**Background**

Many households still boil water on the hob, and often change cooker between gas, electric and induction. They want one stovetop kettle that works on all three, looks good enough to leave out, and is easy to clean in hard-water areas. The maker is a stainless hollowware shop selling about 20,000 kettles a year. Its presses cannot reach inside a vessel once the opening has been narrowed, and hand polishing is its dearest labour.

**Goals**

- Boil 2 litres in normal use. People overfill, so 2.5 litres must also boil at 1.5 kW without water being driven out of the spout.
- Heat evenly and stand steady on hob zones of 145 and 180 mm.
- Be lifted and poured by one bare hand straight off the boil.
- Keep the lid on, without a hand on it, until the last cup is poured. The lid must still come off with a pull of no more than 10 N.
- Keep scale flakes larger than 6 mm out of the cup.

**Constraints**

- Fit a shelf 280 mm deep and 280 mm high, spout and handle included.
- Weigh no more than 1.4 kg empty.
- Leave at least 50 mm between the handle and whatever faces the fingers.
- Carry twice the weight of the brim-full kettle by its handle without lasting bend.
- Have a filling opening at least 95 mm wide, so that a hand can get in to clean.
- Stand daily washing and wet storage without rust or trapped water reaching anything that corrodes.
- Cost no more than 12 euros to make, packing excluded.

# The design

**Water, steam and the shelf**

The shelf settles the layout first. A body 200 mm across with a spout reaching 151 mm from the axis is 251 mm long. A side handle needs at least 60 mm more, which makes 311 mm and misses the 280 mm shelf. It would also load the wrist: 2 litres and the kettle weigh about 32 N, and at 150 mm from the axis that is 4.8 Nm. So the handle goes overhead, in line with the spout.

A swinging bail would fold down, but it would then lie against the hot body, in the gases rising from the flame, and it needs two pivots. The height limit doesn't force me to fold anything, so the handle is fixed. Its top comes to 249 mm.

Inside the wall the radius is 99.3 mm, so each millimetre of height holds 31 ml. The rounded heel holds 1.23 litres up to 48 mm. Two litres then stand at about 73 mm and 2.5 litres at 89 mm, with the spout's lip at 131 mm. A straight body no wider than the base would put 2.5 litres 21 mm higher and use up half of the spare height.

Steam at 1.5 kW is 0.66 g/s, or 1.1 litres a second. It leaves through the strainer: 20 holes of 5 mm drilled in the wall behind the spout, 393 mm² in all. At 2.5 litres the top ten holes are clear, and the steam passes them at under 6 m/s. That is why the upper rows are the wide ones. The holes' total area also exceeds the 319 mm² at the spout's lip, so the strainer is not the smallest section in the pour.

**A body with no seam to polish**

A body welded from two shells at its widest line would have 628 mm of seam to grind and polish by hand. I draw it instead from one disc of 0.7 mm 304 stainless, in three draws with an anneal, and spin the neck inwards over a segmented core. The core has to come out through the mouth. The mouth is 110 mm wide, which also lets a hand in. Its rim turns straight down for 10 mm, with no undercut to trap the core. The strainer and the air vent are drilled after spinning, because the presses can't get behind the wall by then.

The spout is two pressed halves of 0.6 mm 304, split on the middle plane so that neither has an undercut. They are welded together, then round an oval flange to the wall.

**Heat under a thin floor**

304 is not magnetic, so an induction hob needs something else: a 0.5 mm cap of 430 stainless under the base. Steel also spreads heat poorly. Between cap and floor goes 3 mm of 3003 aluminium, which conducts about ten times better and so carries heat sideways as 30 mm of steel would. Copper to match would be about 1.2 mm thick and weigh 250 g, against 190 g. The mass limit would allow that, but the metal would cost several times as much, so the price aim decides for aluminium.

The aluminium is coined to fill the space and brazed on both faces. The cap's collar laps 1.9 mm up a step under the heel, with a 0.1 mm braze gap, to keep washing water off it. The foot is 170 mm across and the collar 175 mm, inside the 180 mm zone.

On cooling, 304 shrinks more than 430, and I estimate that the base bows out by 2 to 3 mm. The whole base is therefore restruck cold to a 0.5 mm hollow, and stands on a ring outside 76 mm radius.

**The arch over the lid**

Brim-full, 3.7 litres and 1.24 kg of kettle weigh 48 N, so I design for 100 N, or 50 N a side. Each side is a strap of 304, 16 by 2 mm, bowed outwards so that the lid can rise between the two. The worst bending is at the bow, 23 mm outside the rod hole: 50 × 23.3 / 10.7 = 109 MPa, against a yield of about 205. A 1.5 mm strap would reach 194 MPa, which leaves almost nothing. One set of press tools makes both straps.

A strap carries little heat. With 32 mm² of steel, 95 mm of length and a 60 degree difference, about 0.3 W flows up it. The grip is black phenolic, moulded, with a horn at each end between the fingers and the steel. It drops over the strap tops, which sit in slots, so it can't spin. An M4 rod runs through the grip and both straps, with a cap nut at each end. Phenolic shrinks with age, by perhaps 0.1 to 0.3 mm here, so a spring washer with 1.2 mm of travel sits under each nut.

**A lid that holds, then lets go**

A loose lid weighs about 0.9 N, and I estimate that water presses on it with 1.1 N during a steep pour, so weight alone won't keep it on. A bayonet would need notches in the mouth and a lid turned to find them. I use a plain skirt of 0.35 mm 304 with two opposite dimples that snap under the mouth's rim. The skirt is unbroken, so all of it springs oval. Each dimple reaches 0.1 mm under the rim when seated and would spring 0.05 mm further.

The lid is a 0.5 mm dome whose edge is rolled over the skirt's flange. Nothing keys the lid, so it has no vent: set the wrong way round, a vent there would let boiling water out in a steep pour. Air comes in while pouring through a 3 mm hole near the top of the body's shoulder, 135 degrees round from the spout. The hole is over 40 mm from the strap and 55 mm to the side of the grip's middle line, and it leans outwards, to lead its wisp of steam away from the hand. The knob is phenolic, moulded round a brass insert.

**Bought parts and the order of work**

Rod, spring washers, knob insert, knob screw and fibre washer are bought, all M4.

1. While the top of the drawn body is still open, roll the full mark inside its wall, braze spreader and cap under it and restrike the base. Then spin the neck.
2. Weld the spout halves, then weld the spout over the strainer.
3. Hold both straps by their holes in a jig and spot-weld each foot three times.
4. Polish, wash and leak-test before any plastic goes on.
5. Lower the grip onto the straps, push the rod through, add washers and nuts, and tighten to 1 Nm with thread lock.
6. Roll the lid over its skirt, hem the skirt, and strike the dimples to the gauged mouth. Screw on the knob and push the lid in.

**Check against the brief**

- 2 litres, and 2.5 litres at full boil: met on level and steam speed; splashing to be tested.
- Hob zones: the base fits the 180 mm zone and overhangs the 145 mm one by 12 to 15 mm a side. Evenness and steadiness when hot are to be tested.
- Bare-handed lifting and pouring: to be tested.
- Lid stays on and pulls off under 10 N: estimated to start moving at about 4 N and come free at 7.5 N; to be tested.
- Flakes over 6 mm: met for flakes that wide in both directions; narrow slivers can pass the 5 mm holes end-on.
- Shelf: met, 251 mm long and 249 mm high.
- Mass: met, about 1.24 kg.
- Hand room: met, 57 mm from knob to grip.
- Twice the brim-full weight: to be tested. The strap is at 109 MPa, but the foot welds on the 0.7 mm shoulder are still to be proof-pulled.
- Opening: met, 110 mm.
- Washing: to be tested, since it rests on a sound braze in the collar.
- Cost: not costed. Aluminium, one set of strap tools and a seamless body serve it, but material, bought parts, labour and tooling at 20,000 a year must still be added up against the 12 euros.

Some weak spots remain. The lid's catch is so small that the dimples must be struck to a gauged mouth. The anvil for the base and the over-bend for the straps' bow will need correcting at try-out. Above about 3.2 litres every strainer hole is under water, and a full boil will push water up the spout. That can scald, so the body has a full mark at 2 litres: a line 1.5 mm wide and 0.2 mm deep, rolled all round inside the wall at 73 mm. It shows on the far wall through the open mouth, to an eye that looks in from 40 to 65 degrees off upright. Nothing stops anyone filling past it, so the scald hazard stays open. Before release the shoulder needs a steam outlet above the brim-full level, sized for 1.5 kW and clear of the hand; the model doesn't have one yet, and the 3 mm air hole is far too small.

design.py (build123d, millimetres) builds the pieces and their assembly, and ends with product, the parts list, where each made piece names the folder of its shop programs. Its other words: bodies: what moves as one, the first standing still; joins: how the copies of a body hold; joints: a tree, each at 0 in the pose drawn; holds_by: the pair that keeps a setting, or hand, or load; loose: taken away before the rest moves; flexible: thin and springy; stops: copies that meet at the end of a range; order: each copy with the way it comes from, and how far; show: about six seconds of the product at work; set: formed after fitting; yearly: how many are made in a year; spec: the ratings, loads, sizes and flows of such a product.

FILE: design.py
"""Stovetop kettle: polished stainless body on an encapsulated base, fixed strap handle, push-in lid.

Its working fill is 2 litres. Steam can leave by the spout up to 3 litres, and water reaches the lip at 3.7.
"""

from functools import cache
from math import copysign, cos, hypot, radians, sin, sqrt, tan

from build123d import *


# Base
CAP_R, CAP_H, CAP_FLARE, CAP_CORNER = 87.5, 7, 12, 1.5
CAP_T, SPREADER_T, SPREADER_LIP = 0.5, 3, 0.8  # the spreader's lip rises round the floor's corner
STEP_Z, STEP_BEND, BRAZE_GAP = 7.5, 2.8, 0.1  # a step under the body's heel laps inside the cap's collar
HOLLOW, HOLLOW_R, RING_R = 0.5, 30, 76  # the base stands on its outer ring
FLOOR_Z = CAP_T + SPREADER_T

# Body
BODY_R, HEEL_ANGLE, HEEL_BLEND = 100, 57, 70
SHOULDER_R, SHOULDER_Z, SHOULDER_ANGLE, SHOULDER_BLEND = 74, 135, 27, 25
CREST_R, CREST_Z, CREST_BEND = 62.5, 138, 2.5
BODY_T, FLOOR_CORNER = 0.7, 2.1
SEAT_R, SEAT_Z, SEAT_BEND = 60.5, 136, 1.5  # the recess in which the lid lies flush
MOUTH_R, RIM_DEPTH, RIM_BEND = 55, 10, 2.2  # the rim turns straight down
STRAINER_Z, STRAINER_HOLE, STRAINER_PITCH = 64, 5, 7.5
STRAINER_ROWS = (1, 2, 3, 4, 3, 4, 3)  # holes in each row, from the lowest up; the top rows pass the steam
VENT_R, VENT_ANGLE, VENT_D = 78, -135, 3  # in the shoulder, away from the spout, the straps and the hand
FULL_Z, FULL_W, FULL_DEPTH = 73, 1.5, 0.2  # the full mark, a line all round inside the wall at 2 litres

# Spout: oval sections, each with (x, z) on the back, (x, z) on the belly
SPOUT_ROWS = [
    ((92, 105), (90, 57.5), 38),
    ((100, 112.5), (105, 58.5), 37),
    ((106, 118), (119, 67.5), 35),
    ((111.5, 123), (128, 83.5), 31),
    ((117.5, 128.5), (134.5, 100.5), 26),
    ((123, 133.5), (140, 117), 22),
    ((128.5, 138.5), (151.5, 131.5), 19),
]
LIP_CENTRE, LIP_R = (157, 192), 61
SPOUT_BLEND, FLANGE_Z, FLANGE_H = 3.2, 86, 65
SPOUT_T, FLANGE_W = 0.6, 45

# Straps
STRAP_T, STRAP_X = 2, 55.5
KNEE_Z, KNEE_ANGLE, KNEE_R, BOW_R = 217, 45, 3, 58
ANKLE_X, ANKLE_ANGLE, ANKLE_R = 69.5, 27, 2.5
STRAP_W, STRAP_TOP, ROD_HOLE = 16, 6.5, 4.3  # the hole clears M4 closely
TOP_ROWS = [(-STRAP_TOP, 4.5, 1), (5, STRAP_W / 2, 3)]  # a taper: below the hole, across, corner radius
FOOT_X, FOOT_W = 81, 24
FOOT_ROWS = [(-7, STRAP_W / 2, 3), (-3, FOOT_W / 2, 4), (10, FOOT_W / 2, 11)]  # down the slope, across, corner radius
SPOTS, SPOT_R, SPOT_DEPTH = ((6, 0), (-2, 7), (-2, -7)), 6, 0.3  # the dents over the foot's three welds

# Grip
GRIP_Z, GRIP_L, GRIP_R, GRIP_EDGE, END_CROWN = 235, 123, 14.2, 4, 1
BARREL_X, BARREL_R, WAIST_X, WAIST_R, FLARE_R = 34, 11.1, 44, 10.8, 14.2
GROOVES, GROOVE_R, GROOVE_X = ((35, 0.4), (58, 1)), 2.5, 35  # (angle from level, depth)
HORN_X, HORN_EDGE = 55, 1
HORN_ROWS = [(-8.5, 19, 14), (-12, 12.5, 13), (-15, 9.5, 12), (-19, 7, 11), (-23.5, 4, 10)]  # z, reach, width
SLOT_PLAY, SLOT_GAP, BORE_D, CORE_DRAFT, DRAFT = 0.15, 2.7, 4.8, 0.6, 1

# Tie rod and cap nuts
NUT_L, NECK_D, NECK_EDGE = 10, 6, 0.2
HEAD_AF, HEAD_D, HEAD_H, HEAD_EDGE, DOME_H, DOME_R = 7, 7.9, 4.5, 0.7, 0.7, 9
THREAD, PITCH, ROD_L, TAP_DEPTH, DRILL_DEPTH = 4, 0.7, 127, 5.9, 8  # M4
SPRING_BORE, SPRING_D, SPRING_T, SPRING_SPLIT = 4.1, 7, 1.2, 0.3  # DIN 7980 M4, pressed flat from 2.4
NUT_BORE = 7.1  # in the grip's ends
SPRING_X = STRAP_X + STRAP_T

# Lid, measured from its seat
LID_R, LID_H, SEAM_W, SEAM_BLEND, CROWN_R, CROWN_BLEND = 60, 8.5, 2.5, 2, 34, 150
LID_T, SEAM_BEND, SCREW_HOLE = 0.5, 0.65, 4.5  # the hole clears M4
SKIRT_T, SKIRT_PLAY, SKIRT_DEPTH, SKIRT_BEND = 0.35, 0.3, 13.5, 1.5
LEAD_L, LEAD_ANGLE = 9, 20  # a cone leads the skirt into the mouth
HEM_L, HEM_W, HEM_BEND = 1.8, 1.05, 0.5  # its edge is folded inward
DIMPLES, DIMPLE_R = 2, 5  # opposite each other, so that the whole skirt springs oval
CATCH, PRELOAD = 0.1, 0.05  # a seated dimple's reach under the rim, and how much further it springs free
SKIRT_R, SEAM_H = MOUTH_R - SKIRT_PLAY, 2 * LID_T + SKIRT_T
FOLD_R = LID_R - SEAM_BEND
DIMPLE_Y, DIMPLE_Z = MOUTH_R + CATCH + PRELOAD - DIMPLE_R, -RIM_DEPTH - sqrt(DIMPLE_R**2 - (DIMPLE_R - CATCH) ** 2)

KNOB_FOOT_R, KNOB_MID_R, KNOB_TOP_R, KNOB_H, KNOB_EDGE = 11.2, 12.7, 18, 19, 1.3
DISH_R, DISH_DEPTH = 12, 0.5
POCKET_IN, POCKET_W, POCKET_DEPTH, POCKET_BLEND = 5.5, 3, 11, 1  # a ring that keeps the knob cool
INSERT_D, INSERT_L, SCREW_L, SCREW_HEAD_D, SCREW_HEAD_H = 6, 9, 8, 8, 3.1  # M4
WASHER_BORE, WASHER_D, WASHER_T = 4.2, 7.9, 1  # DIN 7603 A 4x8
KNOB_Z = SEAT_Z + LID_H
WASHER_Z = KNOB_Z - LID_T - WASHER_T

STANDING, HANGING = (Align.CENTER, Align.CENTER, Align.MIN), (Align.CENTER, Align.CENTER, Align.MAX)


def slope(angle):
    return tan(radians(angle))


def profile(rows):
    """The upright face inside an outline, which is rows of (r, z, radius of that corner)."""
    with BuildSketch(Plane.XZ) as face:
        with BuildLine():
            FilletPolyline(*[row[:2] for row in rows], radius=[row[2] for row in rows], close=True)
        make_face()
    return face.sketch


def inset(rows, distance):
    """The outline that runs parallel to another, on its left."""
    points = [Vector(row[:2]) for row in rows]
    ways = [(b - a).normalized() for a, b in zip(points, points[1:])]
    moved = []
    for (*_, radius), point, before, after in zip(rows, points, ways[:1] + ways, ways + ways[-1:]):
        corner = point + Vector(0, 0, distance).cross(before + after) / (1 + before.dot(after))
        moved.append((corner.X, corner.Y, radius - distance * copysign(1, before.cross(after).Z) if radius else 0))
    return moved


def sheet_section(rows, thickness):
    return profile(rows + inset(rows, thickness)[::-1])


def solid_section(rows):
    """The face between an outline and the axis."""
    return profile([*rows, (0, rows[-1][1], 0)])


def floor(z):
    return [(0, z + HOLLOW, 0), (HOLLOW_R, z + HOLLOW, 0), (RING_R, z, 0)]


def step_r(z):
    return CAP_R - (CAP_H - z) * slope(CAP_FLARE) - (CAP_T + BRAZE_GAP) / cos(radians(CAP_FLARE))


def shoulder_z(r):
    return SHOULDER_Z - (r - SHOULDER_R) * slope(SHOULDER_ANGLE)


def cone(length, inward=0):
    """(r, z) of a point so far down the skirt's cone."""
    point = Vector(SKIRT_R, -SKIRT_DEPTH) - Vector(inward, length).rotate(Axis.Z, -LEAD_ANGLE)
    return point.X, point.Y


# Outlines
CAP = [*floor(0), (CAP_R - CAP_H * slope(CAP_FLARE), 0, CAP_CORNER), (CAP_R, CAP_H, 0)]
HEEL_Z = STEP_Z + (BODY_R - step_r(STEP_Z)) * slope(HEEL_ANGLE)
STEP = [*floor(FLOOR_Z), (step_r(FLOOR_Z), FLOOR_Z, FLOOR_CORNER), (step_r(STEP_Z), STEP_Z, STEP_BEND)]
CUP = [*STEP, (BODY_R, HEEL_Z, HEEL_BLEND)]
SHOULDER = [(BODY_R, shoulder_z(BODY_R), SHOULDER_BLEND), (SHOULDER_R, SHOULDER_Z, SHOULDER_BLEND)]
MOUTH = [(CREST_R, CREST_Z, CREST_BEND), (SEAT_R, SEAT_Z, SEAT_BEND), (MOUTH_R, SEAT_Z, RIM_BEND),
         (MOUTH_R, SEAT_Z - RIM_DEPTH, 0)]
BODY = CUP + SHOULDER + MOUTH
CROWN = [(0, LID_H, 0), (CROWN_R, LID_H, CROWN_BLEND), (LID_R - SEAM_W, SEAM_H, SEAM_BLEND)]
LID = [*CROWN, (LID_R, SEAM_H, SEAM_BEND), (LID_R, 0, SEAM_BEND), (LID_R - SEAM_W, 0, 0)]
SKIRT = [(SKIRT_R, -SKIRT_DEPTH, SKIRT_BEND), (SKIRT_R, LID_T, SKIRT_BEND), (FOLD_R, LID_T, 0)]
HEM = [(*cone(LEAD_L - HEM_L, HEM_W), 0), (*cone(LEAD_L, HEM_W), HEM_BEND), (*cone(LEAD_L), HEM_BEND)]
KNEE_X, ANKLE_Z = STRAP_X - (GRIP_Z - KNEE_Z) * slope(CORE_DRAFT), shoulder_z(ANKLE_X)  # the top leans with its seat
BOW_DROP = (ANKLE_X - KNEE_X + (KNEE_Z - ANKLE_Z) * slope(ANKLE_ANGLE)) / (slope(KNEE_ANGLE) + slope(ANKLE_ANGLE))
BOW = [(STRAP_X + GRIP_R * slope(CORE_DRAFT), GRIP_Z + GRIP_R, 0), (KNEE_X, KNEE_Z, KNEE_R + STRAP_T),
       (KNEE_X + BOW_DROP * slope(KNEE_ANGLE), KNEE_Z - BOW_DROP, BOW_R)]
SOLE = [(ANKLE_X, ANKLE_Z, ANKLE_R + STRAP_T), SHOULDER[0], (BODY_R, FLANGE_Z, 0)]
FOOT_PLANE = Plane(Pos(FOOT_X, 0, shoulder_z(FOOT_X)) * Rot(Y=SHOULDER_ANGLE))
NUT = [(0, 0, 0), (NECK_D / 2, 0, NECK_EDGE), (NECK_D / 2, NUT_L - HEAD_H, NECK_EDGE),
       (HEAD_D / 2, NUT_L - HEAD_H, HEAD_EDGE), (HEAD_D / 2, NUT_L - DOME_H, HEAD_EDGE), (HEAD_D / 6, NUT_L, DOME_R),
       (0, NUT_L, 0)]
STRAINER = [((hole - (holes - 1) / 2) * STRAINER_PITCH, STRAINER_Z + row * STRAINER_PITCH)
            for row, holes in enumerate(STRAINER_ROWS) for hole in range(holes)]


def make_body():
    with BuildPart() as body:
        revolve(sheet_section(BODY, BODY_T))
        with Locations((0, 0, FULL_Z)):
            Cylinder(BODY_R - BODY_T + FULL_DEPTH, FULL_W, mode=Mode.SUBTRACT)
        with Locations(Rot(Z=VENT_ANGLE) * Pos(VENT_R, 0, shoulder_z(VENT_R)) * Rot(Y=SHOULDER_ANGLE)):
            Cylinder(VENT_D / 2, 4 * BODY_T, mode=Mode.SUBTRACT)
        with BuildSketch(Plane.YZ), Locations(*STRAINER):
            Circle(STRAINER_HOLE / 2)
        extrude(amount=BODY_R + BODY_T, mode=Mode.SUBTRACT)
    return body.part


def make_heat_spreader():
    with BuildPart() as spreader:
        revolve(solid_section(inset(CAP, CAP_T)))
        split(bisect_by=Plane.XY.offset(FLOOR_Z + SPREADER_LIP), keep=Keep.BOTTOM)
        revolve(solid_section([*STEP, (BODY_R, HEEL_Z, 0)]), mode=Mode.SUBTRACT)
    return spreader.part


def make_base_cap():
    with BuildPart() as cap:
        revolve(sheet_section(CAP, CAP_T))
        split(bisect_by=Plane.XY.offset(CAP_H), keep=Keep.BOTTOM)
    return cap.part


@cache
def spout_form(depth):
    """The solid spout blended into the wall: the outside of its sheet at depth 0, the inside at SPOUT_T."""
    back, belly = (Edge.make_spline([(row[k][0], 0, row[k][1]) for row in SPOUT_ROWS]) for k in (0, 1))
    wall = [(MOUTH_R, HEEL_Z, 0), (BODY_R, HEEL_Z, 0), SHOULDER[0], (MOUTH_R, shoulder_z(MOUTH_R), 0)]
    across = Axis.Y.direction
    with BuildPart() as form:
        for *points, width in SPOUT_ROWS:
            a, b = (Vector(x, 0, z) for x, z in points)
            a += across.cross(back.tangent_at(a)) * depth
            b -= across.cross(belly.tangent_at(b)) * depth
            with BuildSketch(Plane((a + b) / 2, x_dir=a - b, z_dir=(a - b).cross(across))):
                Ellipse((a - b).length / 2, width / 2 - depth)
        loft()
        revolve(Rot(Z=-45) * profile(inset(wall, depth - SPOUT_T)), revolution_arc=90)
        fillet(form.edges(Select.NEW), SPOUT_BLEND - SPOUT_T + depth)
    return form.part


@cache
def make_spout_front():
    # The spout is two pressed halves, whose seam is ground flush
    with BuildPart() as half:
        add(spout_form(0))
        split(bisect_by=Plane.XZ)
        with BuildSketch(Plane.XZ), Locations(LIP_CENTRE):
            Circle(LIP_R)
        extrude(amount=FLANGE_W, both=True, mode=Mode.SUBTRACT)
        add(spout_form(SPOUT_T), mode=Mode.SUBTRACT)
        with BuildSketch(Plane.YZ), Locations((0, FLANGE_Z)):
            Circle(2 * BODY_R)
            Ellipse(FLANGE_W / 2, FLANGE_H / 2, mode=Mode.SUBTRACT)
        extrude(amount=BODY_R + 2 * SPOUT_T, mode=Mode.SUBTRACT)
    return half.part


def make_spout_back():
    with BuildPart() as half:
        mirror(make_spout_front(), Plane.XZ)
    return half.part


def strap_rows(y):
    """The strap's inner face, y from its middle: the bow is flat across, and the foot is coined to the shoulder."""
    angle = radians(SHOULDER_ANGLE)
    sag = (hypot(FOOT_X, y) - FOOT_X) * sin(angle)
    return BOW + [(x - sag * sin(angle), z - sag * cos(angle), radius) for x, z, radius in SOLE]


def symmetric(rows):
    """The level face inside rows of (along, across, corner radius) and their mirror image."""
    return Rot(X=-90) * profile([(along, -across, radius) for along, across, radius in rows] + rows[::-1])


def make_strap():
    foot = FOOT_PLANE * symmetric([(-GRIP_Z, STRAP_W / 2, 0), *FOOT_ROWS])
    top = symmetric([*TOP_ROWS, (GRIP_R, STRAP_W / 2, 0), (GRIP_R, FOOT_W, 0), (GRIP_Z, FOOT_W, 0)])
    with BuildPart() as strap:
        loft([Pos(Y=y) * sheet_section(strap_rows(y), STRAP_T) for y in (-STRAP_W, 0, STRAP_W)])
        for outline in (foot, Pos(STRAP_X, 0, GRIP_Z) * Rot(Y=90 + CORE_DRAFT) * top):
            extrude(outline, GRIP_Z, both=True, mode=Mode.INTERSECT)
        with Locations(FOOT_PLANE.offset(STRAP_T - SPOT_DEPTH + SPOT_R)), Locations(*SPOTS):
            Sphere(SPOT_R, mode=Mode.SUBTRACT)
        with BuildSketch(Plane.YZ.offset(STRAP_X)), Locations((0, GRIP_Z)):
            Circle(ROD_HOLE / 2)
        extrude(amount=2 * STRAP_T, both=True, mode=Mode.SUBTRACT)
    return strap.part


@cache
def grip_form():
    """The grip's outside: barrel, flared ends, grooves and horns."""
    with BuildPart() as form:
        with BuildSketch() as section:
            with BuildLine():
                barrel = ThreePointArc((-BARREL_X, BARREL_R), (0, GRIP_R), (BARREL_X, BARREL_R))
                waist = TangentArc(barrel @ 1, (WAIST_X, WAIST_R), tangent=barrel % 1)
                flare = TangentArc(waist @ 1, (GRIP_L / 2 - END_CROWN, FLARE_R), tangent=waist % 1)
                end = Polyline(flare @ 1, (GRIP_L / 2, 0), (0, 0))
                mirror([waist, flare, *end.edges()], Plane.YZ)
            make_face()
            fillet(section.vertices().group_by(Axis.Y)[-1], GRIP_EDGE)
        revolve(axis=Axis.X)

        for angle, depth in GROOVES:
            with BuildLine():
                run_out = BARREL_R + GROOVE_R
                path = ThreePointArc((-GROOVE_X, run_out), (0, GRIP_R + GROOVE_R - depth), (GROOVE_X, run_out))
            with BuildSketch(Plane(path @ 0, x_dir=path.normal().cross(path % 0), z_dir=path % 0)):
                Circle(GROOVE_R)
            groove = sweep(mode=Mode.PRIVATE)
            add([Rot(X=turn) * groove for turn in (angle, -angle, 180 - angle, 180 + angle)], mode=Mode.SUBTRACT)

        with BuildPart(mode=Mode.PRIVATE) as horn:
            for z, reach, width in HORN_ROWS:
                with BuildSketch(Plane((HORN_X + z * slope(DRAFT), 0, z))):
                    Ellipse(reach, width / 2)
                    split(bisect_by=Plane.YZ, keep=Keep.BOTTOM)
            loft()
            fillet(horn.edges().group_by(Axis.Z)[0].sort_by(SortBy.LENGTH)[-1], HORN_EDGE)

        with PolarLocations(0, 2):
            add(horn.part)
    return form.part


def grip_slot():
    """The pocket that keys the grip on a strap; its inner wall is the strap's seat."""
    half, lean = STRAP_W / 2 + SLOT_PLAY, GRIP_R * slope(DRAFT)
    with BuildPart() as slot:
        with BuildSketch(Plane.YZ.offset(STRAP_X)):
            with BuildLine():
                Polyline((half, 0), (half + lean, -GRIP_R), (-half - lean, -GRIP_R), (-half, 0))
                ThreePointArc((-half, 0), (0, STRAP_W / 2), (half, 0))
            make_face()
        extrude(amount=2 * SLOT_GAP, both=True)
        split(bisect_by=Plane((STRAP_X, 0, 0), z_dir=(1, 0, -slope(CORE_DRAFT))))
        split(bisect_by=Plane((STRAP_X + SLOT_GAP, 0, 0), z_dir=(-1, 0, -slope(CORE_DRAFT))))
    return slot.part


def grip_bore(length):
    """One half of the tie rod's bore; beyond the strap it steps up for the spring washer and the nut."""
    with BuildPart(Plane.YZ) as bore:
        for start, diameter in ((0, BORE_D), (STRAP_X + STRAP_T / 2, NUT_BORE)):
            with Locations((0, 0, start)):
                Cone(diameter / 2, diameter / 2 + (length - start) * slope(CORE_DRAFT), length - start, align=STANDING)
    return bore.part


def make_grip():
    with BuildPart() as grip:
        add(grip_form())
        hollows = [grip_slot(), grip_bore(GRIP_L / 2 + 1)]
        with PolarLocations(0, 2):
            add(hollows, mode=Mode.SUBTRACT)
    return grip.part


def make_tie_rod():
    with BuildPart() as rod:
        Cylinder(THREAD / 2, ROD_L, align=HANGING)
        chamfer(rod.edges().filter_by(GeomType.CIRCLE), PITCH / 2)
    return rod.part


def make_spring_washer():
    with BuildPart() as washer:
        Cylinder(SPRING_D / 2, SPRING_T, align=STANDING)
        Hole(SPRING_BORE / 2)
        Box(SPRING_D, SPRING_SPLIT, SPRING_T, align=(Align.MIN, Align.CENTER, Align.MIN), mode=Mode.SUBTRACT)
    return washer.part


def make_cap_nut():
    with BuildPart() as nut:
        revolve(profile(NUT))
        with BuildSketch():
            RegularPolygon(HEAD_AF / 2, 6, major_radius=False)
        extrude(amount=NUT_L, mode=Mode.INTERSECT)
        Hole(THREAD / 2, TAP_DEPTH)
        Hole((THREAD - PITCH) / 2, DRILL_DEPTH)
    return nut.part


def make_lid():
    # Its edge is rolled shut over the skirt's flange
    with BuildPart() as lid:
        revolve(solid_section(LID))
        revolve(solid_section(inset(LID, -LID_T)), mode=Mode.SUBTRACT)
        Hole(LID_R - SEAM_W, LID_T)
        Hole(SCREW_HOLE / 2)
    return lid.part


def make_lid_skirt():
    dimples = [Pos(Z=DIMPLE_Z) * place for place in PolarLocations(DIMPLE_Y, DIMPLES, 90)]
    with BuildPart() as skirt:
        with Locations(dimples):
            Sphere(DIMPLE_R, rotation=(0, 0, 180))
        Hole(SKIRT_R - SKIRT_T / 2)
        revolve(sheet_section(HEM + SKIRT, SKIRT_T))
        with Locations(dimples):
            Sphere(DIMPLE_R - SKIRT_T, rotation=(0, 0, 180), mode=Mode.SUBTRACT)
    return skirt.part


def make_knob():
    with BuildPart() as knob:
        with BuildSketch(Plane.XZ) as section:
            with BuildLine():
                flank = ThreePointArc((KNOB_FOOT_R, 0), (KNOB_MID_R, KNOB_H / 2), (KNOB_TOP_R, KNOB_H))
                dish = TangentArc((0, KNOB_H - DISH_DEPTH), (DISH_R, KNOB_H), tangent=(1, 0))
                Line(flank @ 1, dish @ 1)
                Polyline(dish @ 0, (0, 0), flank @ 0)
            make_face()
            fillet(section.vertices().sort_by(Axis.X)[-1], KNOB_EDGE)
            with Locations((POCKET_IN, 0)):
                Trapezoid(POCKET_W, POCKET_DEPTH, 90 - DRAFT, align=Align.MIN, mode=Mode.SUBTRACT)
            fillet(section.vertices().group_by(Axis.Y)[1], POCKET_BLEND)
        revolve()
        Hole(INSERT_D / 2, INSERT_L)
    return knob.part


def make_knob_insert():
    # The knurl and groove that lock it in the knob are left off
    with BuildPart() as insert:
        Cylinder(INSERT_D / 2, INSERT_L, align=STANDING)
        Hole(THREAD / 2, SCREW_L)
    return insert.part


def make_knob_screw():
    # The cross recess is left off
    with BuildPart() as screw:
        Cylinder(SCREW_HEAD_D / 2, SCREW_HEAD_H, align=STANDING)
        fillet(screw.edges().sort_by(Axis.Z)[-1], SCREW_HEAD_H / 2)
        Cylinder(THREAD / 2, SCREW_L, align=HANGING)
    return screw.part


def make_knob_washer():
    with BuildPart() as washer:
        Cylinder(WASHER_D / 2, WASHER_T, align=STANDING)
        Hole(WASHER_BORE / 2)
    return washer.part

if __name__ == "__main__":
    strap, spring_washer, cap_nut = make_strap(), make_spring_washer(), make_cap_nut()
    ends = [Rot(Z=0), Rot(Z=180)]
    assembly = Compound(children=[
        Location() * make_body(),  # Body-1
        Location() * make_heat_spreader(),  # Heat spreader-1
        Location() * make_base_cap(),  # Base cap-1
        Location() * make_spout_front(),  # Spout front-1
        Location() * make_spout_back(),  # Spout back-1
        *[end * strap for end in ends],  # Strap
        Pos(Z=GRIP_Z) * make_grip(),  # Grip-1
        Pos(ROD_L / 2, 0, GRIP_Z) * Rot(Y=90) * make_tie_rod(),  # Tie rod-1
        *[end * Pos(SPRING_X, 0, GRIP_Z) * Rot(Y=90) * spring_washer for end in ends],  # Spring washer
        *[end * Pos(SPRING_X + SPRING_T, 0, GRIP_Z) * Rot(Y=90) * cap_nut for end in ends],  # Cap nut
        Pos(Z=SEAT_Z) * make_lid(),  # Lid-1
        Pos(Z=SEAT_Z) * make_lid_skirt(),  # Lid skirt-1
        Pos(Z=KNOB_Z) * make_knob(),  # Knob-1
        Pos(Z=KNOB_Z) * make_knob_insert(),  # Knob insert-1
        Pos(Z=WASHER_Z) * make_knob_washer(),  # Knob washer-1
        Pos(Z=WASHER_Z) * Rot(X=180) * make_knob_screw(),  # Knob screw-1
    ])

POLISHED = {"material": "stainless steel 304", "finish": "polished stainless steel"}
PHENOLIC = {"material": "bakelite", "finish": "black plastic"}
UP, DOWN = [0, 0, 1], [0, 0, -1]
LID_LIFT = 45
INLET, OUTLET = [0, 0, SEAT_Z - 2 * RIM_DEPTH], [133, 0, 125]  # under the mouth, and half a bore inside the spout's lip

product = {
    "name": "Stovetop kettle",
    "yearly": 20000,
    "pieces": {
        "Body": {"folder": "body", **POLISHED},
        "Heat spreader": {"folder": "heat_spreader", "material": "aluminium 3003-H14", "finish": "aluminium"},
        "Base cap": {"folder": "base_cap", **POLISHED, "material": "stainless steel 430"},
        "Spout front": {"folder": "spout_front", **POLISHED},
        "Spout back": {"folder": "spout_back", **POLISHED},
        "Strap": {"folder": "strap", **POLISHED},
        "Grip": {"folder": "grip", **PHENOLIC},
        "Tie rod": {"bought": f"ROD M{THREAD}x{ROD_L}", "material": "stainless steel 304"},
        # The spring washers keep the straps pressed on the grip when the phenolic shrinks
        "Spring washer": {"bought": f"spring lock washer DIN 7980 M{THREAD}", "material": "stainless spring steel 301",
                          "finish": "stainless steel", "grams": 0.2},
        "Cap nut": {"folder": "cap_nut", **POLISHED},  # tightened to 1 Nm, with thread lock
        "Lid": {"folder": "lid", **POLISHED, "set": True},
        # The dimples are struck in the closed lid, to the gauged mouth; they are drawn free, PRELOAD into the rim
        "Lid skirt": {"folder": "lid_skirt", **POLISHED, "flexible": True, "set": True},
        "Knob": {"folder": "knob", **PHENOLIC},
        "Knob insert": {"bought": f"knurled closed-end moulding insert M{THREAD}x{INSERT_L}", "material": "brass",
                        "finish": "brass", "grams": 1.3,
                        "threads": [{"male": False, "d": THREAD, "pitch": PITCH,
                                     "from": [0, 0, 0], "to": [0, 0, SCREW_L]}]},
        "Knob washer": {"bought": "fibre sealing washer DIN 7603 A 4x8x1", "material": "vulcanised fibre",
                        "finish": "dark red plastic", "grams": 0.05},
        "Knob screw": {"bought": f"ISO7045 M{THREAD}x{SCREW_L}", "material": "stainless steel 304"},  # with thread lock
    },
    "bodies": {"kettle": ["Body-1"],
               "lid": ["Lid-1", "Lid skirt-1", "Knob-1", "Knob insert-1", "Knob washer-1", "Knob screw-1"]},
    "joins": [
        # The base is brazed in one heat with aluminium-silicon filler, and restruck to its hollow when cold
        ["Heat spreader-1", "Body-1", "solder"],  # over the whole face
        ["Base cap-1", "Heat spreader-1", "solder"],  # over the whole face
        ["Base cap-1", "Body-1", "solder"],  # in the collar's lap, which keeps water off the aluminium
        ["Spout front-1", "Spout back-1", "weld"],  # TIG, ground flush
        ["Spout front-1", "Body-1", "weld"],  # TIG, all round the flange
        ["Spout back-1", "Body-1", "weld"],
        ["Strap-1", "Body-1", "weld"],  # three spot welds a foot; a jig holds both straps by their holes
        ["Strap-2", "Body-1", "weld"],
        ["Lid-1", "Lid skirt-1", "crimp"],
        ["Knob-1", "Knob insert-1", "overmould"],
    ],
    # A hand pulls the lid up out of the mouth, then takes it out from under the grip, between the straps.
    "joints": [{"name": "lid", "type": "turn-slide", "on": "kettle", "moves": "lid", "at": [0, 0, SEAT_Z], "axis": UP,
                "range": {"slide": [0, LID_LIFT]}, "loose": True, "holds_by": ["Lid skirt-1", "Body-1"]}],
    "stops": [{"joint": "lid.slide", "at": 0, "between": ["Lid-1", "Body-1"]}],
    "order": [
        {"put": ["Body-1"]},
        {"put": ["Heat spreader-1"], "from": DOWN, "travel": 20},
        {"put": ["Base cap-1"], "from": DOWN, "travel": 20},
        {"group": "spout", "steps": [
            {"put": ["Spout back-1"]},
            {"put": ["Spout front-1"], "from": [0, -1, 0], "travel": 20},
        ]},
        {"put": ["@spout"], "from": [1, 0, 0], "travel": 20},
        {"put": ["Strap-1", "Strap-2"], "from": UP, "travel": 20},
        {"put": ["Grip-1"], "from": UP, "travel": 40},
        {"put": ["Tie rod-1"], "from": [1, 0, 0], "travel": 130},
        {"put": ["Spring washer-1"], "from": [1, 0, 0], "travel": 20},
        {"put": ["Spring washer-2"], "from": [-1, 0, 0], "travel": 20},
        {"put": ["Cap nut-1"], "from": [1, 0, 0], "travel": 20},
        {"put": ["Cap nut-2"], "from": [-1, 0, 0], "travel": 20},
        {"group": "knob", "steps": [
            {"put": ["Knob insert-1"]},
            {"put": ["Knob-1"], "from": UP, "travel": 20},  # it is moulded round the insert, not pushed on
        ]},
        {"group": "lid", "steps": [
            {"put": ["Lid skirt-1"]},
            {"put": ["Lid-1"], "from": UP, "travel": 20},
            {"put": ["@knob"], "from": UP, "travel": 20},
            {"put": ["Knob washer-1"], "from": DOWN, "travel": 30},
            {"put": ["Knob screw-1"], "from": DOWN, "travel": 30},
        ]},
        {"put": ["@lid"], "path": [[0, 0, LID_LIFT], [0, -2 * BODY_R, 0]]},
    ],
    "show": [{"move": {"lid.slide": LID_LIFT}, "seconds": 2}, {"move": {"lid.turn": 180}, "seconds": 1},
             {"move": {"lid.turn": 0}, "seconds": 1}, {"move": {"lid.slide": 0}, "seconds": 2}],
    "spec": {"size": [250, 200, 250], "grams": 1180, "celsius": [5, 100],
             "loads": [{"on": "Grip-1", "newtons": 100, "way": UP, "at": [0, 0, GRIP_Z - GRIP_R]}],
             # The bore is that of each of the strainer's holes, the narrowest places of the passage
             "flows": [{"of": "water", "bar": 0, "in": INLET, "out": OUTLET, "bore": STRAINER_HOLE}]},
}
